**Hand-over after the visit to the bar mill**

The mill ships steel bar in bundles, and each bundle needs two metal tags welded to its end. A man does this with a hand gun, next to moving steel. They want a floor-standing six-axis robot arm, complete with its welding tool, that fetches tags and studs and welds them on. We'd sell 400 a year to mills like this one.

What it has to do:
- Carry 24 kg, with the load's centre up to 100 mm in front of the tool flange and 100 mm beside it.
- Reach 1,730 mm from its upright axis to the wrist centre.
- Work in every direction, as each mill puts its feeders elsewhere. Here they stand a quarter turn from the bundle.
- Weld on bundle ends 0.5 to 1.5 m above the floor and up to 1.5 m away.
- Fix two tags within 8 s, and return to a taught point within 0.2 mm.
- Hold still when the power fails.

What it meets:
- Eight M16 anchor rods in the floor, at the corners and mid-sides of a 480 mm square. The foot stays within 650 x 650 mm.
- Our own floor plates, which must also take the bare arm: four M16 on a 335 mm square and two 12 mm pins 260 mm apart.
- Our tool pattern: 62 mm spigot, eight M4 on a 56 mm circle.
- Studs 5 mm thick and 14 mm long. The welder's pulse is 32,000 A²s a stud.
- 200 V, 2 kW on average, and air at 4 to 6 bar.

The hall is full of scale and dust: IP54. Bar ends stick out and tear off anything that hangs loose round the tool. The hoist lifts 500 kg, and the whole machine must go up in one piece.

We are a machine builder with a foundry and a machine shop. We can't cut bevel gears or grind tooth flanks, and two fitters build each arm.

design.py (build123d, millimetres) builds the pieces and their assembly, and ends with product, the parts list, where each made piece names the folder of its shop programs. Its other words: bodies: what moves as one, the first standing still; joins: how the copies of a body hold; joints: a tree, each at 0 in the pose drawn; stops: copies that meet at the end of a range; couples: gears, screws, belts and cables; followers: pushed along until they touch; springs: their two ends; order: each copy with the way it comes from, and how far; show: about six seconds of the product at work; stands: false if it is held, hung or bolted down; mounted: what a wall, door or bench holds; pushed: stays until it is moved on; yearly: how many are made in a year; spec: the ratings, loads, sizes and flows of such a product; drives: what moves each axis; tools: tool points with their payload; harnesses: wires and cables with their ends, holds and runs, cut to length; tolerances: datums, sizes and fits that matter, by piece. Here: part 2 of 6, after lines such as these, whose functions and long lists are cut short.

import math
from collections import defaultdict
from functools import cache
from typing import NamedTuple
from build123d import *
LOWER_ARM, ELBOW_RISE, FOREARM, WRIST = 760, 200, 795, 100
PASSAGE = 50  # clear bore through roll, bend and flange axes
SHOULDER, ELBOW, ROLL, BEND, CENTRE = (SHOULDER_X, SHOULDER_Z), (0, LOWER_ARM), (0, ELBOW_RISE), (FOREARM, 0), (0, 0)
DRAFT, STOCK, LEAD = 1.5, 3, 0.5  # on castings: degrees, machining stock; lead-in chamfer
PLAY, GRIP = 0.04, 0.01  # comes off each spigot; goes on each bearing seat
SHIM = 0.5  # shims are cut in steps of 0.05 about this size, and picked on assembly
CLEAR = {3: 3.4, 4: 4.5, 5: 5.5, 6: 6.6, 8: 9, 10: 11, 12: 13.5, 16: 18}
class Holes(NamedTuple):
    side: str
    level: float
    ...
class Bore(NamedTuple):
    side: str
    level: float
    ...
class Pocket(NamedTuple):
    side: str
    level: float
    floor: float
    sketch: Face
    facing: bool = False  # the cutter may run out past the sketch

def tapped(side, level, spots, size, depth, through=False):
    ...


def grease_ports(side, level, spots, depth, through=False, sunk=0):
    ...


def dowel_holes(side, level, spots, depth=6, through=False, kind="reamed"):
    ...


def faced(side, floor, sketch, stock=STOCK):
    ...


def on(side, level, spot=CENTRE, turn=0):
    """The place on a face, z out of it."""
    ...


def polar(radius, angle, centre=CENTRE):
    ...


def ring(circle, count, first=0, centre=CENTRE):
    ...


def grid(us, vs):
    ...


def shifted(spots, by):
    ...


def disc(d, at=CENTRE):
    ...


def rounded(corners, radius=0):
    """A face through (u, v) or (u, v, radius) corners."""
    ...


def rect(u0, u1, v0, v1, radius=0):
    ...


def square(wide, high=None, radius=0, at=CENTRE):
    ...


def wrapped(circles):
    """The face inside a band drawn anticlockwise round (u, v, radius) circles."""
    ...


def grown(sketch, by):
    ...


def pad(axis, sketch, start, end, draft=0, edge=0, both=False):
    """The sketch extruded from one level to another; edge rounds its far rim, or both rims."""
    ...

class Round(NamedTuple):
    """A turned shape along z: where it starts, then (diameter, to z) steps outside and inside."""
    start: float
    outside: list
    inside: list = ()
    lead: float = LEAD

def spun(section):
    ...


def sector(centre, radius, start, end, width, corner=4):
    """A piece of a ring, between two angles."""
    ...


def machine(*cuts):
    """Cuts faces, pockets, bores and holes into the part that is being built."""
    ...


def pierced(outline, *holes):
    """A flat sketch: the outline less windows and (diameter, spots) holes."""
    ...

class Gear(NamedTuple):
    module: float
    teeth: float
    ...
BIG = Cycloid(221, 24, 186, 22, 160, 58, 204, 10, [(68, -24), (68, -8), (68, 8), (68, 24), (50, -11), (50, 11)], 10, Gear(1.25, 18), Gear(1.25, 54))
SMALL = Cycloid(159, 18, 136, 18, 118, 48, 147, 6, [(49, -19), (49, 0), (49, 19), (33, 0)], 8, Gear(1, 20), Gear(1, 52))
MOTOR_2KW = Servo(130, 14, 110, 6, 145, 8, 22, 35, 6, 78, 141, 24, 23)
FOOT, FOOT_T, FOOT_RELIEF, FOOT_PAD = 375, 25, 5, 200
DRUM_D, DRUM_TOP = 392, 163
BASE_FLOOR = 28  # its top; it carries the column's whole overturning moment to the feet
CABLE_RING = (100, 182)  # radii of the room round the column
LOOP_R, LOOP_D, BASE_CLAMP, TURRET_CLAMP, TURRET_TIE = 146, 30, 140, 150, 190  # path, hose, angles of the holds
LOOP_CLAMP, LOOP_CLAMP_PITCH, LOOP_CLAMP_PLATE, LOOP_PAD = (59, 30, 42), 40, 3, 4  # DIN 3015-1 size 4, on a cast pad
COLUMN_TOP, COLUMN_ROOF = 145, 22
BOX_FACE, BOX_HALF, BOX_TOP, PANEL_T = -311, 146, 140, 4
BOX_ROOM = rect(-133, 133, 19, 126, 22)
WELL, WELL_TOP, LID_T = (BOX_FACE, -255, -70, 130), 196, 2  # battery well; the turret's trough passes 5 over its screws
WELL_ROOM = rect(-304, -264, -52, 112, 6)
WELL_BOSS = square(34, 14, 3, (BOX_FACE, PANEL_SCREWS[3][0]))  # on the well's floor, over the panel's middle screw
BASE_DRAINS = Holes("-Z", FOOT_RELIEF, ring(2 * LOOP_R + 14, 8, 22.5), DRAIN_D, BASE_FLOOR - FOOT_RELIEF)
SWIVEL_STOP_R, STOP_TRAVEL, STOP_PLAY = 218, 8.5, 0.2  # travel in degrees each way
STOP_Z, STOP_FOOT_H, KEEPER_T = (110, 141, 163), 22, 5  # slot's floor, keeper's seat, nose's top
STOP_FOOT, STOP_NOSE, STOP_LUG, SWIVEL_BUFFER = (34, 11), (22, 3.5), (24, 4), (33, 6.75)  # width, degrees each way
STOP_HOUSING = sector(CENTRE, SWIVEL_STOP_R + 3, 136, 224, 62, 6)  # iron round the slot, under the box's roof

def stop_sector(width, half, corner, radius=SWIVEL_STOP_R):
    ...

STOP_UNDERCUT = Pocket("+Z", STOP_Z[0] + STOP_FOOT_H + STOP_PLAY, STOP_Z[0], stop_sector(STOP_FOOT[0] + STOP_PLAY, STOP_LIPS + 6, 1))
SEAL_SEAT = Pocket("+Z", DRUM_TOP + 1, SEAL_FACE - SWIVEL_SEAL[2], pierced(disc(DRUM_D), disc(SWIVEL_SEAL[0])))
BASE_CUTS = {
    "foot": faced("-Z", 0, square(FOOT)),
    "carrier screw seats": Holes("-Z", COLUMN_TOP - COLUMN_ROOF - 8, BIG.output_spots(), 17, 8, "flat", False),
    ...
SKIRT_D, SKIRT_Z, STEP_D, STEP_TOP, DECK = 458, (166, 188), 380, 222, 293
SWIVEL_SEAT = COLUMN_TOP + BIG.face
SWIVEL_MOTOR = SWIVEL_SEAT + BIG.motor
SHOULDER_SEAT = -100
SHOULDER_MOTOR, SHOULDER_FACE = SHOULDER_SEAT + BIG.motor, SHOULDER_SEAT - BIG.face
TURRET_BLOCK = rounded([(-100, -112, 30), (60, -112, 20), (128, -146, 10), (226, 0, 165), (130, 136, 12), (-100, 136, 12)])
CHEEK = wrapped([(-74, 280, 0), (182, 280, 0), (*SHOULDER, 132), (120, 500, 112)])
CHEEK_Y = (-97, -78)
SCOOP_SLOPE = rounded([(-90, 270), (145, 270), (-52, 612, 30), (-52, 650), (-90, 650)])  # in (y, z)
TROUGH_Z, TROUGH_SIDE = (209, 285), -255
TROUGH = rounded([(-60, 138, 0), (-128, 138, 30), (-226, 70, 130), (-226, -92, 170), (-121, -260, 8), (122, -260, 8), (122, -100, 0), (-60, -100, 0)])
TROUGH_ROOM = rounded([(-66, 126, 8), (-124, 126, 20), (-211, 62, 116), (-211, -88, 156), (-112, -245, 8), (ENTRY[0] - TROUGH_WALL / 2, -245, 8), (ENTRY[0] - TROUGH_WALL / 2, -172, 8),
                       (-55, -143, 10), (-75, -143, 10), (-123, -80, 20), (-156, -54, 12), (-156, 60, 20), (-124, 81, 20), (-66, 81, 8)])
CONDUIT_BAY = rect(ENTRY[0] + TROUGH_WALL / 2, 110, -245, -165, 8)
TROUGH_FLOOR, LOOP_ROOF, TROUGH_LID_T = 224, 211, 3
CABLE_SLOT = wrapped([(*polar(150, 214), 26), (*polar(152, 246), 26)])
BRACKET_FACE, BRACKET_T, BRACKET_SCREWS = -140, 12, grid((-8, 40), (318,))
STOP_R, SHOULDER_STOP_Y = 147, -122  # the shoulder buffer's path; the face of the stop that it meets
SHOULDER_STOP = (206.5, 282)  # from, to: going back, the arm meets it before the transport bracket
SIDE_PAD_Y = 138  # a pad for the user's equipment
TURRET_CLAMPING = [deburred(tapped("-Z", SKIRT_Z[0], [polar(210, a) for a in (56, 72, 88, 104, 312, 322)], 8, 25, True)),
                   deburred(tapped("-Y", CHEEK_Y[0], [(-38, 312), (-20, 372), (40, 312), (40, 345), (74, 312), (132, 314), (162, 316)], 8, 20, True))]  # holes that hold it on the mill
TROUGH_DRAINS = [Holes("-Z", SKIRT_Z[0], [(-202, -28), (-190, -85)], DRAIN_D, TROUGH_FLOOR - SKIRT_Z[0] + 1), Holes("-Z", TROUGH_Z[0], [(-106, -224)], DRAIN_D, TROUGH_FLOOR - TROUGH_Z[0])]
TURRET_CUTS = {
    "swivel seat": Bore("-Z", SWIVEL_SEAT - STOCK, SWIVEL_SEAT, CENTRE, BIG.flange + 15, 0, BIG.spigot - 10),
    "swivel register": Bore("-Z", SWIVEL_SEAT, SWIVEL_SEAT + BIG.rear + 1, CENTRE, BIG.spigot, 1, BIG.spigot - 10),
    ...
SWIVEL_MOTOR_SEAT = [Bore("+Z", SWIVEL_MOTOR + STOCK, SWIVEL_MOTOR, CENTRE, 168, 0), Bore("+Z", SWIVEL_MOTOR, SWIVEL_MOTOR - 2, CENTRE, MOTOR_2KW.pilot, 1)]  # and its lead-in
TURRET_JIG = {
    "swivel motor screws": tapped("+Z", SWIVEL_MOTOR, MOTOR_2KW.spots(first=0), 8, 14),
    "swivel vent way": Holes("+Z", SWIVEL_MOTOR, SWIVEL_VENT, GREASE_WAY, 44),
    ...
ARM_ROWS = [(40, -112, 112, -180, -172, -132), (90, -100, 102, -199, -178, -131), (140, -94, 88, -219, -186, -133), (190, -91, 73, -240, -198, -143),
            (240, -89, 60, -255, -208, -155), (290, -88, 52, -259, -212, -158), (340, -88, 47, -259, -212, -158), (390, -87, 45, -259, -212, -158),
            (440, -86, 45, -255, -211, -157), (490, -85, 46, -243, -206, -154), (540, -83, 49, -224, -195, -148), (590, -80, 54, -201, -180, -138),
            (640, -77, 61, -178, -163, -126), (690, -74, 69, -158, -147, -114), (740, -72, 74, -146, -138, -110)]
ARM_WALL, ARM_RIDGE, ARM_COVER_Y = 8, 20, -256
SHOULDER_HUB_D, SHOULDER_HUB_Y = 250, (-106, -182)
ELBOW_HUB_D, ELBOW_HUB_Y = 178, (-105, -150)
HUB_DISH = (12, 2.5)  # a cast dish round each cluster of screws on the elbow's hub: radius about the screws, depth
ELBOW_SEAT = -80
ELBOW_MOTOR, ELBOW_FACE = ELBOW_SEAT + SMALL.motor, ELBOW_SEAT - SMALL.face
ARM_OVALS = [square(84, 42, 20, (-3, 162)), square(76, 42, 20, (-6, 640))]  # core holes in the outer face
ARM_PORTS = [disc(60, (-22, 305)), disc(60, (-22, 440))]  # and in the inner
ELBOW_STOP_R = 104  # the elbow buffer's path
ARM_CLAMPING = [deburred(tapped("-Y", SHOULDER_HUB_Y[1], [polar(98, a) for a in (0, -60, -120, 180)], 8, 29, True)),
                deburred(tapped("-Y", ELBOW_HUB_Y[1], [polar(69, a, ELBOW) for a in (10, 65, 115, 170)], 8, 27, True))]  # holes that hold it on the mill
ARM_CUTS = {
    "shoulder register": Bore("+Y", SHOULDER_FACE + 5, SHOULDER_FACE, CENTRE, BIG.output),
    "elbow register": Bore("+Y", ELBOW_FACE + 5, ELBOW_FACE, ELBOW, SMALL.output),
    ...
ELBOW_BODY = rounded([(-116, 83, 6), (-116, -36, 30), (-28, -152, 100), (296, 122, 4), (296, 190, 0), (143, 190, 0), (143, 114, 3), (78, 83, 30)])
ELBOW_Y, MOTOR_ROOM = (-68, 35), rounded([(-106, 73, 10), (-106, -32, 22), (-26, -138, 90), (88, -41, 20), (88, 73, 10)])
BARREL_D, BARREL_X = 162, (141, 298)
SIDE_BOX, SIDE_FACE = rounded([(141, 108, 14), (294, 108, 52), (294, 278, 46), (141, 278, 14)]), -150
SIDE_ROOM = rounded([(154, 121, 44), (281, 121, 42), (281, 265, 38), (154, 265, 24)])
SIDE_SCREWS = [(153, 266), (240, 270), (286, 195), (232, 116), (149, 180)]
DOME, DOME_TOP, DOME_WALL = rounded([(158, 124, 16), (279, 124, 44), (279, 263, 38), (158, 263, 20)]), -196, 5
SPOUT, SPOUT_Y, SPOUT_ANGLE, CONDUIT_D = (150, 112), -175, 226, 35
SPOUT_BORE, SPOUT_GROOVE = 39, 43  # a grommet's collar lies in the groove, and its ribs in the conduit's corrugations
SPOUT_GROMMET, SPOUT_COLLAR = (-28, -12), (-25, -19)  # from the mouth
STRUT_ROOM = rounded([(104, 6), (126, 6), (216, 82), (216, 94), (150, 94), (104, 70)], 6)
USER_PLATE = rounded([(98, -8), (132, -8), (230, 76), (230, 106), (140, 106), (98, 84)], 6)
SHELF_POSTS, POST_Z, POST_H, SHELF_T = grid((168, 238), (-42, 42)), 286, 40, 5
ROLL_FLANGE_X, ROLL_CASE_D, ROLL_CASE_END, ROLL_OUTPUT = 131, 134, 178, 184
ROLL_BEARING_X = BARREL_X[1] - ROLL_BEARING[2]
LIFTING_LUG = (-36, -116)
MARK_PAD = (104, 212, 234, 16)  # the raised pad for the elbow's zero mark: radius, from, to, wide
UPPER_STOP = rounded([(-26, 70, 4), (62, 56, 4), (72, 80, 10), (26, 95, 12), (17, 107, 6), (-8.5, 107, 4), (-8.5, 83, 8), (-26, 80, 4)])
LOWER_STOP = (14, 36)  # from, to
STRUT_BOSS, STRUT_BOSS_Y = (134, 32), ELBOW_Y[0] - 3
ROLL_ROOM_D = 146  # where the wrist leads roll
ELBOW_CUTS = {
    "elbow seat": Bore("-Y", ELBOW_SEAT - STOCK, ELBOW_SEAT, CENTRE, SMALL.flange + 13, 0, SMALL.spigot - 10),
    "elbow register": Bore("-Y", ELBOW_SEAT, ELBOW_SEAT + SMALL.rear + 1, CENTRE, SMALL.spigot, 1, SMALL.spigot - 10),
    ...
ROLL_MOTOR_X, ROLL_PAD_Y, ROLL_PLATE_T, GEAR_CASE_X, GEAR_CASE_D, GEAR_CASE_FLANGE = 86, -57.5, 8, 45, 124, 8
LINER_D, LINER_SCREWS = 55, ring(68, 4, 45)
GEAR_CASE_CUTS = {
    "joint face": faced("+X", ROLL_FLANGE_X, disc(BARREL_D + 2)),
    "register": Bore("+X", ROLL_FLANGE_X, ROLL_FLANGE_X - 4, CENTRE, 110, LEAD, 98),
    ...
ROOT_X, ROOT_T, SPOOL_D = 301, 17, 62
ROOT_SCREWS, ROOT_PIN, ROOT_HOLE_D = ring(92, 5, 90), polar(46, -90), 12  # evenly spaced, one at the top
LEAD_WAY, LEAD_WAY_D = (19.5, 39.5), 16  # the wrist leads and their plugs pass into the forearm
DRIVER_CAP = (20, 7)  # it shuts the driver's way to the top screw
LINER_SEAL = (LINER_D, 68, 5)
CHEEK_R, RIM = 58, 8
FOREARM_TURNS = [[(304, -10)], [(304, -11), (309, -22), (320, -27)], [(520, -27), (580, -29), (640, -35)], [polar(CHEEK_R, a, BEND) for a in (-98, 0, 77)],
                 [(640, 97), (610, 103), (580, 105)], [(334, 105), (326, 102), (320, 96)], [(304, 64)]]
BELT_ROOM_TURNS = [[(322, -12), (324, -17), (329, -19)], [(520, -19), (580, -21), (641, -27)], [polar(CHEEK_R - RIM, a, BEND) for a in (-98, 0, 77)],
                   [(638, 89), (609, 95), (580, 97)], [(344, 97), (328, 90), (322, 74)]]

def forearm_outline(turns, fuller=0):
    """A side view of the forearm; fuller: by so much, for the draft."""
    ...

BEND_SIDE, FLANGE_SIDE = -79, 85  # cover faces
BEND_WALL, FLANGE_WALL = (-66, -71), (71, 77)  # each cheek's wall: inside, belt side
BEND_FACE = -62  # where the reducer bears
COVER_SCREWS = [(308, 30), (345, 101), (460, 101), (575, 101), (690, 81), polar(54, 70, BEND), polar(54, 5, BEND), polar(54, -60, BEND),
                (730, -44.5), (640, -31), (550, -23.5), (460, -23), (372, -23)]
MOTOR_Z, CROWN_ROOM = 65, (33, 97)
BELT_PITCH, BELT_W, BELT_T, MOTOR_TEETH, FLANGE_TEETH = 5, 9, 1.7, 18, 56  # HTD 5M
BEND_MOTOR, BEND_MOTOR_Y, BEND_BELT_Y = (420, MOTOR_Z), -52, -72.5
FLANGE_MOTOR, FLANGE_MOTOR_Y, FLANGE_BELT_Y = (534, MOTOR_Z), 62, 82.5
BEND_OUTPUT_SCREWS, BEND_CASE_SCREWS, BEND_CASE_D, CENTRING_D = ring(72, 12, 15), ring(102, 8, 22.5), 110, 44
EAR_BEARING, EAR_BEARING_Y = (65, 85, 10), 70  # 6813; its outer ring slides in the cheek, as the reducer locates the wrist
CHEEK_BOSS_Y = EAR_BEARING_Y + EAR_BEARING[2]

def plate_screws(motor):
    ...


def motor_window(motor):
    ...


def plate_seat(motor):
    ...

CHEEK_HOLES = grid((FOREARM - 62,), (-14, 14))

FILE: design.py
FOREARM_CLAMPING = [Holes("-Y", BEND_MOTOR_Y - STOCK, grid((345,), (52, 78)), CLEAR[6], 12), Holes("-Y", BEND_WALL[1], CHEEK_HOLES, CLEAR[6], 5),
                    Holes("+Y", FLANGE_WALL[1], CHEEK_HOLES, CLEAR[6], 6)]  # holes that hold it on the mill
ROOT_SEATS = Holes("+X", ROOT_X + ROOT_T + 6, ROOT_SCREWS, 19, 6, "flat", False)  # faced through their holes
DRIVER_WAY = Holes("+X", 598, ROOT_SCREWS[:1], DRIVER_CAP[0], 10, "reamed")
FOREARM_TOP_HOLES = tapped("+Z", 103, grid((628,), (-52, 57)), 6, 18, True)  # for the user's equipment
FOREARM_CUTS = {
    "root face": faced("-X", ROOT_X, disc(BARREL_D + 2)),
    "root register": Bore("-X", ROOT_X, ROOT_X + 3, CENTRE, 116, LEAD, PASSAGE - 8),
    "passage": Bore("-X", ROOT_X + 3, ROOT_X + ROOT_T + 3, CENTRE, PASSAGE, 1, PASSAGE - 8),
    "root screws": Holes("-X", ROOT_X + 3, ROOT_SCREWS, ROOT_HOLE_D, ROOT_T + 4),
    "root pin": Holes("-X", ROOT_X + 3, [ROOT_PIN], 8, ROOT_T - 1, "reamed", countersink=9),
    "lead way": Holes("-X", ROOT_X + 3, [LEAD_WAY], LEAD_WAY_D, 22, through=False),
    "bend cover face": faced("-Y", BEND_SIDE, rect(ROOT_X - 5, 860, -62, 110)),
    "bend cover screws": tapped("-Y", BEND_SIDE, COVER_SCREWS, 4, 8),
    "bend motor seat": Pocket("-Y", BEND_MOTOR_Y - STOCK, BEND_MOTOR_Y, plate_seat(BEND_MOTOR)),
    "bend plate screws": tapped("-Y", BEND_MOTOR_Y, plate_screws(BEND_MOTOR), 4, 10, True),
    "centring bore": Bore("-Y", BEND_WALL[1], BEND_FACE + 3, BEND, CENTRING_D, LEAD, 30),
    "reducer screws": Holes("-Y", BEND_WALL[1], shifted(BEND_OUTPUT_SCREWS, BEND), CLEAR[4], 11, counterbore=(8, 4)),
    "flange cover face": faced("+Y", FLANGE_SIDE, rect(ROOT_X - 5, 860, -62, 110)),
    "flange cover screws": tapped("+Y", FLANGE_SIDE, COVER_SCREWS, 4, 8),
    "flange motor seat": Pocket("+Y", FLANGE_MOTOR_Y + STOCK, FLANGE_MOTOR_Y, plate_seat(FLANGE_MOTOR)),
    "flange plate screws": tapped("+Y", FLANGE_MOTOR_Y, plate_screws(FLANGE_MOTOR), 4, 10, True),
    "ear boss": Bore("+Y", CHEEK_BOSS_Y + 2, CHEEK_BOSS_Y, BEND, 98, 0, EAR_BEARING[1] - 8),
    "ear bearing seat": Bore("+Y", CHEEK_BOSS_Y, EAR_BEARING_Y - 1, BEND, EAR_BEARING[1] + PLAY, LEAD, EAR_BEARING[1] - 8),
    "reducer face": Pocket("+X", FOREARM + 44, FOREARM - 44, rect(BEND_FACE, BEND_FACE + 22, -56, 56, 10)),
}

# ---------------------------------------------------------------- wrist; origin on the bend axis
HEAD_D, HEAD_X, EAR_Y, CAP_SCREWS = 128, (44, 87), 26, ring(138, 4, 45)
BEND_SEAT, BEND_EAR_Y, FLANGE_EAR_Y = -38, -62, 68
# At the flange's 40 / 75 N m: flank pressure 990 / 1,360 MPa on the spur gears, 970 / 1,330 on the bevels.
# All flanks are ground after hardening. The spur pair's run-out swings its backlash from 0.004 to 0.016: 1.2 to 2.2 minutes of arc with the bevels'.
FLANGE_GEAR, FLANGE_PINION, GEAR_X = Gear(1, 85, -0.25, 0.005), Gear(1, 15, 0.25, 0.005), (58, 75.5)
GEAR_SEAT, GEAR_GRIP = 70, 0.06  # the ring gear is shrunk on the flange, and slips at 300 N m
PINION_Y = (FLANGE_GEAR.pitch + FLANGE_PINION.pitch) / 2
WRIST_BEVELS, WRIST_BEVEL_W = (Gear(1.25, 15, backlash=0.015), Gear(1.25, 32, backlash=0.015)), 7
CROSS_ROLLER, CROSS_ROLLER_X, CAP_SPIGOT, GEAR_ROOM_D = (80, 96, 8), 77, 112, 92  # RA8008
CROSS_ROLLER_END, CAP_NIP = CROSS_ROLLER_X + CROSS_ROLLER[2], 0.03  # the cap squeezes shim and outer ring by so much before it seats
FRONT_SEAL, REAR_SEAL_X, NUT_THREAD, NUT_START = (85, 100, 6), 52, 68, 87
PINION_BEARING, NEEDLE_BEARING, PINION_BEARING_X = (12, 24, 6), (12, 24, 16), (24, 41)  # a 6901 locates the shaft, an NKI 12/16 takes the tooth force
SLEEVE_D, SLEEVE_THROW = 28, 0.25  # both sit in an eccentric sleeve, which is turned to take up the spur gears' backlash
SLEEVE_AT, SLEEVE_X = (PINION_Y, -SLEEVE_THROW), (PINION_BEARING_X[0] - 2, PINION_BEARING_X[1] + NEEDLE_BEARING[2])
INPUT_BEARING, INPUT_BEARING_Y = (17, 35, 14), 73  # 3003
INPUT_BEARING_END = INPUT_BEARING_Y + INPUT_BEARING[2]
BEVEL_ROOM_D, TRUNNION_D, TRUNNION_SCREWS = 48, 68, [polar(28, way * a) for way in (-1, 1) for a in (45, 90, 135)]
GEAR_PIN, GEAR_PIN_X = (4, 20), 16.5
SEALING_CAP = (30, 8)
# The tool's leads slide on the mouth ring as the wrist bends. Its tail lines the flange's bore, and keeps the rotary joint's shaft from turning.
JOINT_SHAFT_D, JOINT_DOGS, JOINT_DOG_X = 30, (6, 42), (88, 96)
MOUTH_RING = Round(42, [(LINER_D + 2.1, 50), (PASSAGE - 2, JOINT_DOG_X[1])], [(42, 80), (JOINT_SHAFT_D + 1, JOINT_DOG_X[1])], 1.5)
MOUTH_PIN, MOUTH_PIN_X, MOUTH_PIN_R = (4, 12), 46, 25.5  # it keys the ring to the wrist, and the bend reducer's case covers it
MOUTH_RING_CUTS = {"dog slots": Pocket("+Z", JOINT_DOG_X[1], JOINT_DOG_X[0] - 1, square(JOINT_DOGS[0] + 0.4, PASSAGE + 8, 3)),
                   "pin slot": Pocket("-Z", MOUTH_RING.start, MOUTH_RING.outside[0][1], rect(-MOUTH_PIN_R - 8, 2 - MOUTH_PIN_R, -MOUTH_PIN[0] / 2 - 0.05, MOUTH_PIN[0] / 2 + 0.05, 1.7))}
WRIST_CUTS = {
    "cap face": faced("+X", HEAD_X[1], square(HEAD_D + 4)),
    "cap register": Bore("+X", HEAD_X[1], CROSS_ROLLER_X, CENTRE, CAP_SPIGOT, LEAD, 50),
    "gear room": Bore("+X", CROSS_ROLLER_X, REAR_SEAL_X + LINER_SEAL[2], CENTRE, GEAR_ROOM_D, 0, 50),
    "seal seat": Bore("+X", REAR_SEAL_X + LINER_SEAL[2], REAR_SEAL_X, CENTRE, LINER_SEAL[1], LEAD, 50),
    "mouth ring seat": Bore("+X", REAR_SEAL_X, MOUTH_RING.start, CENTRE, LINER_D + 2, LEAD, 30),
    "cap screws": tapped("+X", HEAD_X[1], CAP_SCREWS, 5, 12),
    "sealing cap seat": Holes("-X", -45, [SLEEVE_AT], SEALING_CAP[0], 13, "flat", False),
    "sleeve bore": Bore("-X", -32, SLEEVE_X[1] + SHIM, SLEEVE_AT, SLEEVE_D, 0),
    "pinion room": Holes("-X", SLEEVE_X[1] + SHIM, [SLEEVE_AT], 19, 20, "flat", False),
    "bend ear rim": Bore("-Y", BEND_EAR_Y - STOCK, BEND_EAR_Y, CENTRE, 2 * CHEEK_R + 4, 0, 100),
    "reducer seat": Bore("-Y", BEND_EAR_Y, BEND_SEAT, CENTRE, BEND_CASE_D, LEAD, 50),
    "input room": Bore("-Y", BEND_SEAT, BEND_SEAT + 8, CENTRE, 62, 0),
    "reducer screws": tapped("-Y", BEND_SEAT, BEND_CASE_SCREWS, 4, 9.1)._replace(flat_end=True),
    "mouth ring pin": dowel_holes("-Y", BEND_SEAT, [(MOUTH_PIN_X, 0)], 10, True),
    "ear face": faced("+Y", FLANGE_EAR_Y, rect(-48, 70, -48, 48)),
    "bevel room": Bore("+Y", FLANGE_EAR_Y, EAR_Y + 2.5, CENTRE, BEVEL_ROOM_D),
    "trunnion screws": tapped("+Y", FLANGE_EAR_Y, TRUNNION_SCREWS, 4, 10),
    "sleeve screw": Holes("+Z", 37, [(35.5, PINION_Y)], 6, 25, "tapped", counterbore=(8, 6)),
    "grease inlet": grease_ports("+Z", 45, [(0, 45)], 23, True, 3),
    "grease outlet": grease_ports("+Z", HEAD_D / 2 + 0.5, [(66, 0)], 20, True, 3.5),
}
CAP = Round(CROSS_ROLLER_X + 0.2, [(CAP_SPIGOT - 1.5 * PLAY, HEAD_X[1]), (156, 93), (116, 95)],
            [(CROSS_ROLLER[1], CROSS_ROLLER_END + SHIM - CAP_NIP), (GEAR_ROOM_D, 89), (FRONT_SEAL[1], 95)])
FLANGE_RING, FLANGE_CIRCLE = 62, 56
FLANGE = Round(50.5, [(LINER_D, GEAR_X[0]), (GEAR_SEAT + GEAR_GRIP, GEAR_X[1]), (84, CROSS_ROLLER_X), (CROSS_ROLLER[0] + GRIP, CROSS_ROLLER_END - 0.5), (66, NUT_START), (NUT_THREAD, 94),
                      (FLANGE_RING - PLAY, WRIST)], [(PASSAGE, WRIST)])
FLANGE_PIN = polar(FLANGE_CIRCLE / 2, 90)
FLANGE_CUTS = {"tool screws": tapped("+Z", WRIST, ring(FLANGE_CIRCLE, 8, 22.5), 4, 8), "tool pin": dowel_holes("+Z", WRIST, [FLANGE_PIN])}
FLANGE_NUT = Round(CROSS_ROLLER_END, [(84, NUT_START), (FRONT_SEAL[0], 95)], [(NUT_THREAD, 95)])
NUT_CUTS = {"spanner holes": Holes("+Z", 95, ring(76.5, 2), 4, 4, through=False)}
PINION_SHAFT = Round(7, [(PINION_BEARING[0] - GRIP, PINION_BEARING_X[0] - 0.5), (PINION_BEARING[0] + GRIP, SLEEVE_X[1]), (FLANGE_PINION.tip, GEAR_X[1] - 0.5)], lead=0.3)
BEARING_SPACER = Round(PINION_BEARING_X[0] + PINION_BEARING[2], [(PINION_BEARING[1] - 0.1, PINION_BEARING_X[1])], [(21, PINION_BEARING_X[1])], 0.3)
SLEEVE = Round(SLEEVE_X[0], [(SLEEVE_D - PLAY / 2, SLEEVE_X[1])], [(21, SLEEVE_X[1])], 0.3)
SLEEVE_CUTS = {
    "bearing seat": Bore("+Z", SLEEVE_X[1], PINION_BEARING_X[0], (0, SLEEVE_THROW), PINION_BEARING[1] - GRIP, 0.3),
    "spanner slots": Pocket("-Z", SLEEVE_X[0], SLEEVE_X[0] + 1.5, square(5, SLEEVE_D + 10, 2)),
}
# The trunnion is screwed to the wrist, so that one shim sets the bevel pinion's depth and the fork's width has no part in it.
TRUNNION = Round(FLANGE_EAR_Y - 2.5, [(BEVEL_ROOM_D - PLAY / 2, FLANGE_EAR_Y + SHIM), (TRUNNION_D, EAR_BEARING_Y), (EAR_BEARING[0] + 2 * GRIP, CHEEK_BOSS_Y), (44, INPUT_BEARING_END + 1)],
                 [(38, INPUT_BEARING_Y), (INPUT_BEARING[1] - GRIP, INPUT_BEARING_END), (31, INPUT_BEARING_END + 1)], 0.3)
# The flange pulley seats on the end of its shaft. Three spring pins carry the motor's peak, 13.7 N m, at 830 N each; three screws hold it on.
PULLEY_SEAT, PULLEY_SCREWS, PULLEY_PINS, PULLEY_PIN = 89, ring(11, 3), ring(11, 3, 60), (3, 10)
CENTRING_RING = Round(-4, [(CENTRING_D - PLAY, 0.5), (CENTRING_D + 0.04, 8.5)], [(34, 8.5)])
BEND_PULLEY_SCREWS, BEND_INPUT_Y = ring(13, 3), -60


def pulley_tip(teeth):
    return round(teeth * BELT_PITCH / math.pi - 1.14, 2)


GROOVE_R, GROOVE_DEPTH, GROOVE_FLARE, GROOVE_TIP_R = 1.55, 2.1, 6, 0.5  # HTD 5M: root radius, depth, degrees of the flanks, tip radius
# Every pulley has two flanges. One is turned on it; the other goes on once the grooves are milled.
RIM_RISE, RIM_T = 4, (1, 0.8)  # a flange's diameter over the tips; thick, inner and outer
FLANGE_TRACK, BEND_TRACK = ((y - 0.5, y + BELT_W + 0.5) for y in (FLANGE_BELT_Y, -BEND_BELT_Y))
FLANGE_RIM_D, BEND_RIM_D = (round(pulley_tip(teeth)) + RIM_RISE for teeth in (FLANGE_TEETH, MOTOR_TEETH))
FLANGE_PULLEY_END, BEND_PULLEY_END, PULLEY_ROOM = FLANGE_TRACK[1] + RIM_T[1], BEND_TRACK[1] + RIM_T[1], 76
FLANGE_PULLEY = Round(FLANGE_TRACK[0], [(pulley_tip(FLANGE_TEETH), FLANGE_TRACK[1]), (FLANGE_RIM_D, FLANGE_PULLEY_END)],
                      [(PULLEY_ROOM, INPUT_BEARING_END + 0.2), (INPUT_BEARING[0] + PLAY, PULLEY_SEAT), (3, FLANGE_PULLEY_END)], 0.3)
PULLEY_RELIEF = Pocket("-Z", INPUT_BEARING_END + 0.2, PULLEY_SEAT, pierced(disc(48.5), disc(24)))  # it clears the trunnion's nose
FLANGE_PULLEY_RIM = Round(FLANGE_TRACK[0] - RIM_T[0], [(FLANGE_RIM_D, FLANGE_TRACK[0]), (PULLEY_ROOM + 0.1, 86.5)], [(70, 86.5)], 0.3)
BEND_PULLEY = Round(-BEND_INPUT_Y, [(20 - PLAY, BEND_TRACK[0] - RIM_T[0]), (BEND_RIM_D, BEND_TRACK[0]), (pulley_tip(MOTOR_TEETH), BEND_TRACK[1])], lead=0.3)
BEND_PULLEY_CAP = Round(BEND_TRACK[1] - 2.5, [(20 - PLAY, BEND_TRACK[1] + 0.1), (BEND_RIM_D, BEND_PULLEY_END)], lead=0.3)
BEND_PULLEY_CUTS = {"cap seat": Bore("+Z", BEND_TRACK[1], BEND_PULLEY_CAP.start, CENTRE, 20, 0.3),
                    "screws": Holes("+Z", BEND_PULLEY_CAP.start, BEND_PULLEY_SCREWS, CLEAR[3], BEND_PULLEY_CAP.start + BEND_INPUT_Y)}
BEND_CAP_HOLES = Holes("+Z", BEND_PULLEY_END, BEND_PULLEY_SCREWS, CLEAR[3], BEND_PULLEY_END - BEND_PULLEY_CAP.start, countersink=6.75)


# ---------------------------------------------------------------- cable holds
CLAMP_W, CLAMP_RISE, LEAD_GROMMET_D, BATTERY_LEAD_D, SUPPLY_D, TOOL_LEADS_D = 56, 21, 18, 5.2, 24, 18
TROUGH_CLAMP, ARM_CLAMPS = ((66, 290), 74), [((-17, 272), 90), ((-21, 372), 90)]  # middle, heading
SUPPLY_TIE = ((68, 294), 45)  # the supply bundle is tied to a bridge in the cover's wing


def clamp_screws(at, heading):
    return ring(CLAMP_W - 10, 2, heading + 90, at)


# ---------------------------------------------------------------- shelf and valve box, in the elbow's frame
SHELF, SHELF_Z, SHELF_WINDOW = rect(-60, 308, -150, 70, 4), POST_Z + POST_H, rect(184, 216, -86, -46, 5)
VALVE_BOX, VALVE_BOX_Z, VALVE_BOX_H, VALVE_LID_H, BOX_WALL = (-58, 92, -148, 52), SHELF_Z + SHELF_T, 92, 18, 3
BOX_SCREWS, BOX_LID_SCREWS = grid((-32, 66), (-118, 22)), grid((-48, 82), (-138, 42))
BOX_GLAND, BOX_GLAND_D, BOX_OUTLET = (-17, 381), 32, (4, 14)
EJECTORS = [(50, -40), (72, -40)]
SILENCER_AT, SILENCER_FLATS = (26, -26), 22  # the ejectors' spent air leaves the box through its floor
# The leads through the wrist part from the supply at a terminal block and two hose unions, so that they are renewed with the rotary joint.
TERMINAL_BLOCK, TERMINAL_BLOCK_AT, TERMINAL_BLOCK_SCREWS, TERMINAL_ENTRY = (60, 40, 48), (-12, -58), ring(70, 2), 38
WELD_WAYS, SENSOR_WAYS = (-13, 16), (17, 4)  # middle, pitch
HOSE_UNIONS, HOSE_UNION_D, HOSE_UNION_L = grid((-44,), (4, -18)), 12, 13

# ---------------------------------------------------------------- tool; z = 0 is the flange face, the heads hang below it
ADAPTER = Round(WRIST - 4, [(96, WRIST + 12), (66 - PLAY, WRIST + 15)], [(FLANGE_RING, WRIST), (44, WRIST + 15)])
ADAPTER_SCREWS = ring(84, 4, 45)
TOOL_PIN, ADAPTER_PIN_CIRCLE, HEAD_CHEEK_PINS = (4, 12), 84, (-20, 20)  # two dowels locate each joint from the adapter to the guns
DIAMOND_HEAD = (3.95, 0.7)  # across, width of its lands: the second pin gives 0.11 either way along the line to the first
ADAPTER_CUTS = {
    "flange screws": Holes("+Z", WRIST + 15, FLANGE_CUTS["tool screws"].spots, CLEAR[4], 15, counterbore=(7.5, 5.5)),
    "plate screws": tapped("+Z", WRIST + 12, ADAPTER_SCREWS, 6, 16, True),
    "pin": Holes("+Z", WRIST + 15, [FLANGE_PIN], 4.1, 15),
    "plate pins": dowel_holes("+Z", WRIST + 12, ring(ADAPTER_PIN_CIRCLE, 2, 90)),
}
TOOL_PLATE, TOOL_PLATE_Z, TOOL_PLATE_T = (130, 260), -20, 8
# A rotary joint under the plate takes the flange's turns out of the leads: its housing turns with the tool, its shaft stands in the wrist.
JOINT_D, JOINT_X, JOINT_EAR_T = 68, (WRIST - TOOL_PLATE_Z, 205), 5
JOINT_SCREWS = tapped("-Z", 0, ring(86, 2, 90), 5, TOOL_PLATE_T, True)
HEAD_CHEEK_Y, HEAD_CHEEK_T, HEAD_CHEEK_SCREWS = -65, 10, (-40, 0, 40)
HEAD_AT, HEAD_Y, SPLAY = (30, -100), -85, 20
HOLDER, HOLDER_H, CUP_X, HOLDER_SCREWS = (-24, 58, -20, 20), 32, 42, grid((24,), (-8, 8))
SENSOR_AT, SENSOR_PITCH, SENSOR_AIM = (-64, -40), 24, 35  # in the head's frame; its beam passes the gun's collar and meets the tag 10 beside the stud
HOLDER_PINS = grid((-18, 32), (0,))
GUN_STROKE, CUP_STROKE, GUN_SPRING_Z = 6, 12, (-85, -60)
GUN_BARREL = Round(-100, [(36, -HOLDER_H / 2), (28 - 0.1, 24)], [(18, GUN_SPRING_Z[1]), (10.2, 24)])  # a set screw stands 4 deep in its side
# The weld lead's copper lug lies on a brass nut, and a disc spring keeps it there: no steel carries the pulse.
TERMINAL, TERMINAL_Z = 8, (24, 26, 32.8, 35.8, 37.8, 47)  # thread; stop washer, nut, lug, disc spring, nut, the stud's end
LUG_LENGTH, LUG_BARREL = 38, 10
GUN_PLUNGER = Round(-116, [(24, -100 - GUN_STROKE), (17.8, GUN_SPRING_Z[0]), (10, TERMINAL_Z[0]), (TERMINAL, TERMINAL_Z[-1])])
GUN_KEY, GUN_KEY_Z = (4, 10), -96  # a pin in the plunger runs in a closed slot of the barrel, so the lug cannot swing
GUN_BARREL_CUTS = {
    "key slot": Pocket("-Z", GUN_BARREL.start, GUN_KEY_Z + GUN_STROKE + 3, wrapped([(x, 0, GUN_KEY[0] / 2 + 0.1) for x in (5, 13.5)])),
    "screw seat": Holes("-Y", -14, [CENTRE], 5.1, 4, "flat", False),
}
PLUNGER_CUTS = {
    "key": dowel_holes("+X", 8.9, [(0, GUN_KEY_Z)], 5.5, kind="jig reamed"),
    "chuck seat": Holes("-Z", -116, [CENTRE], 10, 14, through=False),
    "stop pin": dowel_holes("-Z", -116, [CENTRE], 24, kind="jig reamed"),
    "chuck screw": tapped("+X", 12, [(0, -111)], 4, 8, True),
}
STUD_D, STUD_SEAT = 5, 8  # a stud 14 long spreads the four fingers, rests on the stop pin, and stands 2 beyond the tag
STUD_CHUCK, CHUCK_SLIT = Round(-130, [(7.5, -117), (10 - PLAY, -103)], [(STUD_D - 0.1, -103)], 0.3), (0.6, 12)
CHUCK_RELIEF = Holes("+Z", -103, [CENTRE], STUD_D + 0.5, 23.5, through=False)
HOLDER_CUTS = {
    "gun bore": Bore("+Z", HOLDER_H / 2, -HOLDER_H / 2, CENTRE, 28),
    "cup bore": Bore("+Z", HOLDER_H / 2, -HOLDER_H / 2, (CUP_X, 0), 16),
    "cheek screws": tapped("+Y", HOLDER[3], HOLDER_SCREWS, 6, 13),
    "cheek pins": dowel_holes("+Y", HOLDER[3], HOLDER_PINS, kind="jig reamed"),
    "gun screw": tapped("-Y", HOLDER[2], [CENTRE], 5, 7, True),
    "cup screw": tapped("-Y", HOLDER[2], [(CUP_X, 0)], 5, 13, True),
}


# ================================================================ castings
def blend(part, radius):
    """Fillets the seam that the last feature made."""
    fillet(part.edges(Select.NEW), radius)


def cable_ring_room():
    (inner, outer), top = CABLE_RING, COLUMN_TOP + 5 + STOCK
    return spun(rounded([(0, top), (inner, top, 4), (inner + 4, BASE_FLOOR, 16), (outer - 4, BASE_FLOOR, 18), (outer, DRUM_TOP + 5), (0, DRUM_TOP + 5)]))


def base_box_rooms():
    return [pad("X", BOX_ROOM, BOX_FACE - 10, -112) - pad("Z", disc(DRUM_D - 8), FOOT_RELIEF, BASE_FLOOR, edge=6) - pad("Z", disc(2 * LOOP_R), 0, BOX_TOP)
            - pad("Z", STOP_HOUSING, BOX_TOP, STOP_Z[0] - 10, edge=3),
            pad("Z", WELL_ROOM, BOX_TOP - 4, WELL_TOP + STOCK) - pad("Z", WELL_BOSS, BOX_TOP - 5, BOX_TOP, 5)]


def loop_pad(angle, start, end):
    return pad("Z", Rot(0, 0, angle) * square(LOOP_CLAMP[0] + 11, LOOP_CLAMP[1] + 4, 4, (LOOP_R, 0)), start, end, 5)


@cache
def base_casting():
    half, inner = FOOT / 2, CABLE_RING[0]
    side = [(half, -half, 20), (half, -70, 40), (FOOT_PAD, -30, 10), (FOOT_PAD, 30, 10), (half, 70, 40)]
    foot = [(v, -u, r) for u, v, r in side] + side + [(-v, u, r) for u, v, r in side] + [(-half, half, 20)]
    with BuildPart() as part:
        add(pad("Z", disc(DRUM_D), FOOT_RELIEF, DRUM_TOP, DRAFT, 2))
        add(pad("Z", rect(BOX_FACE - 6, -100, -BOX_HALF - 1, BOX_HALF + 1, 5), FOOT_RELIEF, BOX_TOP, 1, 2.5))
        blend(part, 6)
        add(pad("Z", rounded(foot), FOOT_RELIEF, FOOT_T + 1, DRAFT, 2))
        add(pad("Z", rect(*WELL, 6), BOX_TOP - 1, WELL_TOP + STOCK, 1))
        add(pad("Z", rounded([(-257, -72), (-214, -141), (-180, -141), (-148, -108), (-148, 108), (-180, 141), (-214, 141), (-257, 72)], 10), BOX_TOP - 1, STOP_Z[1] + STOCK, 3))
        with PolarLocations(0, 4):
            add(pad("Z", rounded([(half - 1, half - 1, 19), (100, half - 1, 5), (100, 150, 20), (half - 1, 45, 5)]), FOOT_RELIEF, -STOCK, 5))
        add(cable_ring_room(), mode=Mode.SUBTRACT)
        add(pad("Z", disc(2 * inner - 18), 0, COLUMN_TOP - COLUMN_ROOF - 2, 2, 6), mode=Mode.SUBTRACT)
        add(base_box_rooms(), mode=Mode.SUBTRACT)
        add(loop_pad(BASE_CLAMP, BASE_FLOOR - 1, BASE_FLOOR + LOOP_PAD))
    return part.part


def make_base():
    with BuildPart() as part:
        add(base_casting())
        machine(BASE_DRAINS, *BASE_CUTS.values(), STOP_UNDERCUT, SEAL_SEAT)
    return part.part


def gear_room(unit, depth):
    """As cast: the room from a cycloidal reducer's seat to its motor's, along +z."""
    r, pilot = unit.spigot / 2 - STOCK, MOTOR_2KW.pilot / 2 - STOCK
    return spun(rounded([(0, -10), (r + 1, -10), (r, unit.rear + 2, 3), (pilot, depth, 3), (pilot - 1, unit.motor + 10), (0, unit.motor + 10)]))

@cache
def turret_casting():
    low, high = SKIRT_Z
    with BuildPart() as scoop:
        add(pad("Y", wrapped([(96, 276, 0), (179, 276, 0), (*SHOULDER, 131)]), CHEEK_Y[1] - 8, 150))
        add(pad("X", SCOOP_SLOPE, 100, 300), mode=Mode.INTERSECT)
        add(pad("Y", disc(230, SHOULDER), CHEEK_Y[1] + 14, 160), mode=Mode.SUBTRACT)
        add(pad("Y", rounded([(116, 300), (172, 300), (211, 384), (116, 376)], 12), 160, CHEEK_Y[1] + 4, edge=6), mode=Mode.SUBTRACT)
    with BuildPart() as cheek:
        add(pad("Y", CHEEK, *CHEEK_Y, edge=5, both=True))
        add(pad("Y", disc(BIG.flange + 11, SHOULDER), CHEEK_Y[0], SHOULDER_SEAT - STOCK))
        add(on("+Y", CHEEK_Y[1], SHOULDER) * spun(rounded([(0, -2), (116, -2), (112, 10, 5), (92, 18, 10), (86, SHOULDER_MOTOR + STOCK - CHEEK_Y[1]), (0, SHOULDER_MOTOR + STOCK - CHEEK_Y[1])])))
        add(pad("Y", sector(SHOULDER, STOP_R - 2, *SHOULDER_STOP, 30), CHEEK_Y[0] + 8, SHOULDER_STOP_Y, edge=3))
        add(pad("Y", square(56, 18, 8, (-6, 332)), CHEEK_Y[0] + 1, CHEEK_Y[0] - 3, edge=2))  # oval boss
        add(scoop.part)
    with BuildPart() as part:
        add(spun(rounded([(0, low), (SKIRT_D / 2, low), (SKIRT_D / 2 - 1, high, 5), (STEP_D / 2 + 1, high + 2, 6), (STEP_D / 2, STEP_TOP, 14), (0, STEP_TOP)])))
        add(pad("Z", TURRET_BLOCK, high, DECK, DRAFT, 5))
        add(pad("Z", TROUGH, TROUGH_Z[0], TROUGH_Z[1] + STOCK, 1))
        add(pad("Z", rounded([(-120, 130), (-214, 66, 110), (-214, -88, 110), (-96, -200, 60), (96, -200, 60), (116, -100)], 6), high - 4, TROUGH_Z[0] + 2, DRAFT))
        add(pad("Z", rect(BRACKET_FACE - 5, -94, -26, 58, 8), TROUGH_Z[1] - 10, 340, DRAFT, 5))
        add(pad("Z", Rot(0, 0, 180) * stop_sector(*STOP_LUG, 4, SWIVEL_STOP_R - 2), low, low - 16, DRAFT, 2))  # stop lug
        add(pad("X", square(64, 42, 16, (0, 246)), 180, 193, edge=2))  # boss on the nose
        add(pad("Y", rect(-2, 118, 226, 282, 6), 128, SIDE_PAD_Y, edge=2))
        add(cheek.part)
        add(spun(rounded([(0, low - 1), (180, low - 1), (178, LOOP_ROOF, 10), (117, LOOP_ROOF, 4), (115, SWIVEL_SEAT - STOCK), (0, SWIVEL_SEAT - STOCK)])), mode=Mode.SUBTRACT)
        add(pad("Z", rounded([(122, -84), (146, -84), (190, 0, 60), (144, 78), (122, 78)], 10), 200, DECK - 16, 2, 6), mode=Mode.SUBTRACT)
        add(Pos(0, 0, SWIVEL_SEAT) * gear_room(BIG, 48), mode=Mode.SUBTRACT)
        add(on("+Y", SHOULDER_SEAT, SHOULDER) * gear_room(BIG, 36), mode=Mode.SUBTRACT)
        add(pad("Z", disc(172), SWIVEL_MOTOR + STOCK, 372), mode=Mode.SUBTRACT)
        add(pad("Z", Rot(0, 0, 45) * square(136, radius=26), 370, 425), mode=Mode.SUBTRACT)
        add(pad("Z", disc(26, (0, -70)), 420, 560), mode=Mode.SUBTRACT)  # way for the driver
        add([pad("Z", room, DECK + 2, TROUGH_FLOOR, DRAFT, 4) for room in (TROUGH_ROOM, CONDUIT_BAY)], mode=Mode.SUBTRACT)
        add(loop_pad(TURRET_CLAMP, LOOP_ROOF + 1, LOOP_ROOF - LOOP_PAD))
        add(pad("Y", rounded([(-10, 300), (-4, 236), (97, 236), (100, 300)], 10), TROUGH_SIDE - 10, TROUGH_SIDE + 20), mode=Mode.SUBTRACT)  # hand hole
        add(pad("Z", CABLE_SLOT, 190, TROUGH_FLOOR + 40, edge=10), mode=Mode.SUBTRACT)
    return part.part


def make_turret():
    with BuildPart() as part:
        add(turret_casting())
        machine(*TURRET_CLAMPING, *TROUGH_DRAINS, *TURRET_CUTS.values(), *SWIVEL_MOTOR_SEAT, *TURRET_JIG.values())
    return part.part


def arm_loft(rows, radius, crown=0):
    """Through (z, rear, front, outer, inner) rows; crown is the draft to either side of the parting."""
    sections = []
    for z, rear, front, outer, inner in rows:
        corners = [(rear, outer), (front, outer), (front, inner - crown * front), *[(0, inner, 150)] * bool(crown), (rear, inner + crown * rear)]
        sections.append(Pos(0, 0, z) * rounded(corners, radius))
    with BuildPart() as part:
        loft(sections)
    return part.part


@cache
def lower_arm_hollow():
    with BuildPart() as part:
        add(arm_loft([(z, rear + ARM_WALL, front - ARM_WALL, floor + ARM_WALL, inner - ARM_WALL - 1) for z, rear, front, _, floor, inner in ARM_ROWS[2:-1]], 7))
        add(pad("Y", disc(ELBOW_HUB_D + 10, ELBOW), -200, -90), mode=Mode.SUBTRACT)
        add(pad("Y", rect(-36, 36, STOP_R - 20, STOP_R + 24, 8), -130, -164, edge=5), mode=Mode.SUBTRACT)  # iron behind the shoulder's buffer
    return part.part


def lower_arm_channel():
    """The harness lies in it, between two ridges."""
    return arm_loft([(z - 1 + k / 7, rear + ARM_RIDGE, front - ARM_RIDGE, -300, floor) for k, (z, rear, front, _, floor, _) in enumerate(ARM_ROWS)], 14)


def lower_arm_hubs():
    return [pad("Y", disc(SHOULDER_HUB_D), *SHOULDER_HUB_Y, DRAFT, 14), pad("Y", disc(ELBOW_HUB_D, ELBOW), *ELBOW_HUB_Y, DRAFT, 12)]


def hub_dishes():
    spots, count, (r, deep) = SMALL.output_spots(ELBOW), len(SMALL.clusters), HUB_DISH
    return [pad("Y", wrapped([(*spot, r) for spot in spots[k:k + count]]), ELBOW_HUB_Y[1] - 1, ELBOW_HUB_Y[1] + deep, 30) for k in range(0, len(spots), count)]


def lower_arm_skin(channel=Mode.SUBTRACT):
    with BuildPart() as part:
        add(arm_loft([(z, rear, front, ridge, inner) for z, rear, front, ridge, _, inner in ARM_ROWS], 11, 0.025))
        add(lower_arm_channel(), mode=channel)
        add(lower_arm_hubs())
        add(pad("Y", rect(-46, 46, STOP_R - 18, STOP_R + 24, 8), -144, -125, 3))
        add(pad("Y", rect(-46, 46, LOWER_ARM - ELBOW_STOP_R - 40, LOWER_ARM - ELBOW_STOP_R + 14, 8), -136, -93, 3))
        add(pad("Y", disc(BIG.flange + 8), SHOULDER_HUB_Y[0] + 1, SHOULDER_FACE + 5, edge=6), mode=Mode.SUBTRACT)
        add(pad("Y", disc(SMALL.flange + 5, ELBOW), ELBOW_HUB_Y[0] + 1, ELBOW_FACE + 5, edge=6), mode=Mode.SUBTRACT)
    return part.part


def lower_arm_ovals():
    return [pad("Y", oval, -230, end) for oval, end in zip(ARM_OVALS, (-165, -143))]


@cache
def lower_arm_casting():
    with BuildPart() as part:
        add(lower_arm_skin())
        add(lower_arm_hollow(), mode=Mode.SUBTRACT)
        add(lower_arm_ovals(), mode=Mode.SUBTRACT)
        add(hub_dishes(), mode=Mode.SUBTRACT)
        add([pad("Y", port, -180, -140) for port in ARM_PORTS], mode=Mode.SUBTRACT)
    return part.part


def make_lower_arm():
    with BuildPart() as part:
        add(lower_arm_casting())
        machine(*ARM_CLAMPING, *ARM_CUTS.values())
    return part.part


@cache
def elbow_skin():
    rear, front = BARREL_X
    with BuildPart() as part:
        add([pad("Y", ELBOW_BODY, 0, y, DRAFT, 2) for y in ELBOW_Y])
        add(pad("Y", disc(SMALL.flange + 7), 0, ELBOW_SEAT - STOCK, 1))
        add(pad("Y", sector(CENTRE, ELBOW_STOP_R + 2, *LOWER_STOP, 26), ELBOW_Y[0] + 4, -90, 3, 2))
        add(pad("Y", UPPER_STOP, 0, -90, 1, 1.5))
        add(pad("Y", sector(CENTRE, *MARK_PAD), ELBOW_Y[0] + 2, ELBOW_Y[0] - 2, 5, 1))
        add(pad("Y", disc(SMALL.flange + 18), -92, ELBOW_SEAT - STOCK, 3), mode=Mode.SUBTRACT)
        add(pad("Y", square(38, 24, 11, STRUT_BOSS), ELBOW_Y[0] + 2, STRUT_BOSS_Y, 5, 1.5))
        add(pad("X", disc(BARREL_D, ROLL), rear - STOCK, front + STOCK))
        add(pad("Y", SIDE_BOX, 0, SIDE_FACE - STOCK, 1))
        for x in sorted({x for x, _ in SHELF_POSTS}):
            add([pad("Y", rect(x - 13, x + 13, 245, POST_Z + 4, 5), 0, y, DRAFT, 3) for y in (-56, 56)])
    return part.part


@cache
def elbow_rooms():
    """The cored rooms: the barrel, the lead box beside it, and the way down into the strut."""
    rear, front = BARREL_X
    bore = ROLL_CASE_D / 2 - STOCK
    with BuildPart() as part:
        add(pad("Y", SIDE_ROOM, SIDE_FACE - 10, -40, edge=6))
        add(pad("Y", rounded([(140, 50), (172, 50), (256, 122), (256, 150), (162, 150), (162, 104)], 8), -59, -20, edge=5, both=True))
        add(pad("X", disc(ROLL_CASE_D + 24, ROLL), rear, ROLL_CASE_END - 10), mode=Mode.SUBTRACT)
        add(pad("X", disc(ROLL_CASE_D + 22, ROLL), ROLL_BEARING_X - 5, front), mode=Mode.SUBTRACT)
        add(on("+X", 0, ROLL) * spun(rounded([(0, rear - 10), (bore, rear - 10), (bore, ROLL_CASE_END), (ROLL_ROOM_D / 2, ROLL_CASE_END, 4),
                                              (ROLL_ROOM_D / 2, ROLL_BEARING_X - 4, 4), (bore + 1, ROLL_BEARING_X - 4), (bore + 1, front + 10), (0, front + 10)])))
        add(pad("Y", STRUT_ROOM, ELBOW_Y[1] + 10, -58, edge=4))
    return part.part


@cache
def elbow_block():
    with BuildPart() as part:
        add(elbow_skin())
        add(pad("Y", grown(USER_PLATE, 1), ELBOW_Y[1] - 4, ELBOW_Y[1] + 2 + STOCK, 3))
        add(pad("Y", MOTOR_ROOM, ELBOW_Y[1] + 1, ELBOW_Y[0] + 12, DRAFT, 5), mode=Mode.SUBTRACT)
        add(pad("Y", disc(SMALL.spigot + 26), ELBOW_Y[0] + 10, ELBOW_MOTOR + STOCK, 1))
        add([pad("Y", wrapped([(*LIFTING_LUG, 17), (-33, -104, 21)]), 0, y, DRAFT, 4) for y in (ELBOW_Y[0] - 2, 12)])  # lifting lug
        add(on("+Y", ELBOW_SEAT) * gear_room(SMALL, 44), mode=Mode.SUBTRACT)
    return part.part


@cache
def elbow_casting():
    with BuildPart() as part:
        add(elbow_block())
        add(elbow_rooms(), mode=Mode.SUBTRACT)
    return part.part


def make_elbow_housing():
    with BuildPart() as part:
        add(elbow_casting())
        machine(*ELBOW_CUTS.values())
    return part.part


SPOUT_MOUTH = on("-Y", SPOUT_Y, SPOUT, SPOUT_ANGLE) * Rot(0, 90, 0)  # z out of the spout
SIDE_COVER_CUTS = {
    "joint face": faced("+Y", SIDE_FACE, rect(120, 296, 88, 280)),
    "screws": Holes("-Y", SIDE_FACE - 12, SIDE_SCREWS, CLEAR[4], 12, counterbore=(8, 8)),
}


def spout_section(d, reach):
    """A U that opens toward the joint face, with draft."""
    half = d / 2 + reach * math.tan(math.radians(DRAFT))
    return wrapped([(0, 0, d / 2), (reach, -half, 0), (reach, half, 0)])


@cache
def side_cover_casting():
    back = SIDE_FACE + STOCK
    spout = Pos(*SPOUT) * Rot(0, 0, SPOUT_ANGLE) * rect(-62, 0, -27, 27, 7)
    with BuildPart() as part:
        add(pad("Y", DOME, back, DOME_TOP, 7, 9))
        add(pad("Y", spout, back, DOME_TOP - 5, 2, 4))
        add(pad("Y", grown(SIDE_BOX, -2), back, SIDE_FACE - 6, 3, 1.5))
        add(pad("Y", grown(DOME, -DOME_WALL), back + 1, DOME_TOP + DOME_WALL, 7, 4), mode=Mode.SUBTRACT)
        add([SPOUT_MOUTH * pad("Z", spout_section(d, back + 1 - SPOUT_Y), *span) for d, span in ((SPOUT_BORE, (-56, 5)), (SPOUT_GROOVE, SPOUT_COLLAR))], mode=Mode.SUBTRACT)
    return part.part


def make_elbow_cover():
    with BuildPart() as part:
        add(side_cover_casting())
        machine(*SIDE_COVER_CUTS.values())
    return part.part


@cache
def gear_case_casting():
    joint, back, r = ROLL_FLANGE_X + STOCK, ROLL_FLANGE_X - GEAR_CASE_FLANGE - 1.5, GEAR_CASE_D / 2
    with BuildPart() as part:
        add(on("+X", 0) * spun(rounded([(0, GEAR_CASE_X - STOCK), (42, GEAR_CASE_X - STOCK), (44, GEAR_CASE_X + 2, 3), (r - 2, GEAR_CASE_X + 2, 12), (r, back, 4),
                                        (BARREL_D / 2 - 0.4, back, 1), (BARREL_D / 2, joint), (0, joint)])))
        add(pad("X", rect(ROLL_PAD_Y - 5, 0, -48, 48, 5), back + 1, GEAR_CASE_X + 3, DRAFT, 2))
        add(on("+X", 0) * spun(rounded([(0, GEAR_CASE_X - 5), (23, GEAR_CASE_X - 5), (24, GEAR_CASE_X + 8), (49, GEAR_CASE_X + 8, 6), (52, joint + 1), (0, joint + 1)])), mode=Mode.SUBTRACT)
    return part.part


def make_roll_gear_case():
    with BuildPart() as part:
        add(gear_case_casting())
        machine(*GEAR_CASE_CUTS.values())
    return part.part


def forearm_sections(turns, *rows):
    return [Plane.XZ.offset(-y) * forearm_outline(turns, fuller) for y, fuller in rows]


@cache
def forearm_skin():
    with BuildPart() as root:
        add(pad("X", disc(BARREL_D - 6), ROOT_X - STOCK, 385))
        add(pad("Y", rounded([(290, -90), (312, -90), (384, -20), (384, 90), (290, 90)]), -90, 90), mode=Mode.INTERSECT)
    with BuildPart() as part:
        loft(forearm_sections(FOREARM_TURNS, (BEND_SIDE - STOCK, 0), (0, 1.6), (FLANGE_SIDE + STOCK, 0)), ruled=True)
        add(root.part)
    return part.part


@cache
def forearm_casting():
    (low, high), inner, wall = CROWN_ROOM, (BEND_WALL[0], FLANGE_WALL[0]), ROOT_X + ROOT_T + 2
    with BuildPart() as part:
        add(forearm_skin())
        add(pad("X", rect(*inner, -140, low - 6, 22), 900, 378, edge=10), mode=Mode.SUBTRACT)
        add(pad("X", disc(116) & rect(-60, 60, -60, low - 7), wall, 400), mode=Mode.SUBTRACT)
        add(pad("Y", rounded([(598, -100), (598, 97), (640, 89), (900, 28), (900, -100)], 14), *inner, edge=12, both=True), mode=Mode.SUBTRACT)
        add(pad("Z", rounded([(900, inner[0], 0), (900, inner[1], 0), (700, inner[1], 150), (615, 38, 36), (615, -34, 36), (700, inner[0], 150)]), -70, 120), mode=Mode.SUBTRACT)
        for rim, floor in ((BEND_SIDE - 4, BEND_WALL[1]), (FLANGE_SIDE + 4, FLANGE_WALL[1])):
            loft(forearm_sections(BELT_ROOM_TURNS, (rim, 0.5), (floor, 0)), ruled=True, mode=Mode.SUBTRACT)
        recess = rect(wall + 12, 591, low, high - 0.2, 8)
        add(pad("Y", recess, BEND_SIDE - 10, BEND_MOTOR_Y - STOCK), mode=Mode.SUBTRACT)
        add(pad("Y", recess, FLANGE_SIDE + 10, FLANGE_MOTOR_Y + STOCK), mode=Mode.SUBTRACT)
        add(pad("Y", rounded([(wall, low), (591, low), (591, high), (wall + 12, high), (wall, 68)], 5), BEND_MOTOR_Y + 9, FLANGE_MOTOR_Y - 9, edge=3, both=True), mode=Mode.SUBTRACT)
        add([pad("Y", motor_window(motor), -70, 75) for motor in (BEND_MOTOR, FLANGE_MOTOR)], mode=Mode.SUBTRACT)
        add(pad("Y", rect(338, 472, low + 6, high - 6, 8), 40, 75), mode=Mode.SUBTRACT)
        add(pad("Y", disc(84, BEND), BEND_WALL[0] - 1, BEND_FACE + 2))
        add(pad("Y", disc(104, BEND), FLANGE_WALL[1] - 1, CHEEK_BOSS_Y + 2))
        add(pad("Y", disc(EAR_BEARING[1] - 2 * STOCK, BEND), 0, 90), mode=Mode.SUBTRACT)
        add(pad("Y", disc(30, BEND), -90, 90), mode=Mode.SUBTRACT)
        add(pad("X", disc(PASSAGE - 2 * STOCK), ROOT_X - 10, wall + 1), mode=Mode.SUBTRACT)
    return part.part


def make_forearm():
    with BuildPart() as part:
        add(forearm_casting())
        machine(*FOREARM_CLAMPING, FOREARM_TOP_HOLES, DRIVER_WAY, ROOT_SEATS, *FOREARM_CUTS.values())
    return part.part


def head_outline():
    with BuildSketch() as head:
        Circle(HEAD_D / 2)
        with Locations(CAP_SCREWS):
            Circle(8)
        fillet([v for v in head.vertices() if abs(v.Y) > 1 and abs(math.hypot(v.X, v.Y) - HEAD_D / 2) < 0.01], 10)
    return head.face()


@cache
def wrist_casting():
    back, front = HEAD_X
    with BuildPart() as part:
        add(pad("X", disc(HEAD_D - 1), front, back, edge=8))
        add(pad("X", head_outline(), front + STOCK, 66, edge=3))
        add(pad("Y", wrapped([(0, 0, CHEEK_R), (58, -22, 8), (58, 22, 8)]), -EAR_Y, BEND_EAR_Y + 6, 1, 3, True))
        add(pad("Y", disc(2 * CHEEK_R + 2), -EAR_Y - 5, BEND_EAR_Y - STOCK, 1))
        add(pad("Y", wrapped([(0, 0, 44), (56, -18, 10), (56, 18, 10)]), EAR_Y, FLANGE_EAR_Y + STOCK, 1, 6, True))
        add(on("+X", 0) * spun(rounded([(0, back - 1), (25, back - 1), (25, 60), (43, 60, 3), (43, 80), (53, 80, 3), (53, front + 5), (0, front + 5)])), mode=Mode.SUBTRACT)
        add(on("-Y", 0) * spun(rounded([(0, 33), (26, 33, 3), (28, 41), (51.5, 41, 3), (52.5, 70), (0, 70)])), mode=Mode.SUBTRACT)
        add(pad("Y", disc(BEVEL_ROOM_D - 2 * STOCK), FLANGE_EAR_Y + 5, EAR_Y + 8, 2, 5), mode=Mode.SUBTRACT)
    return part.part
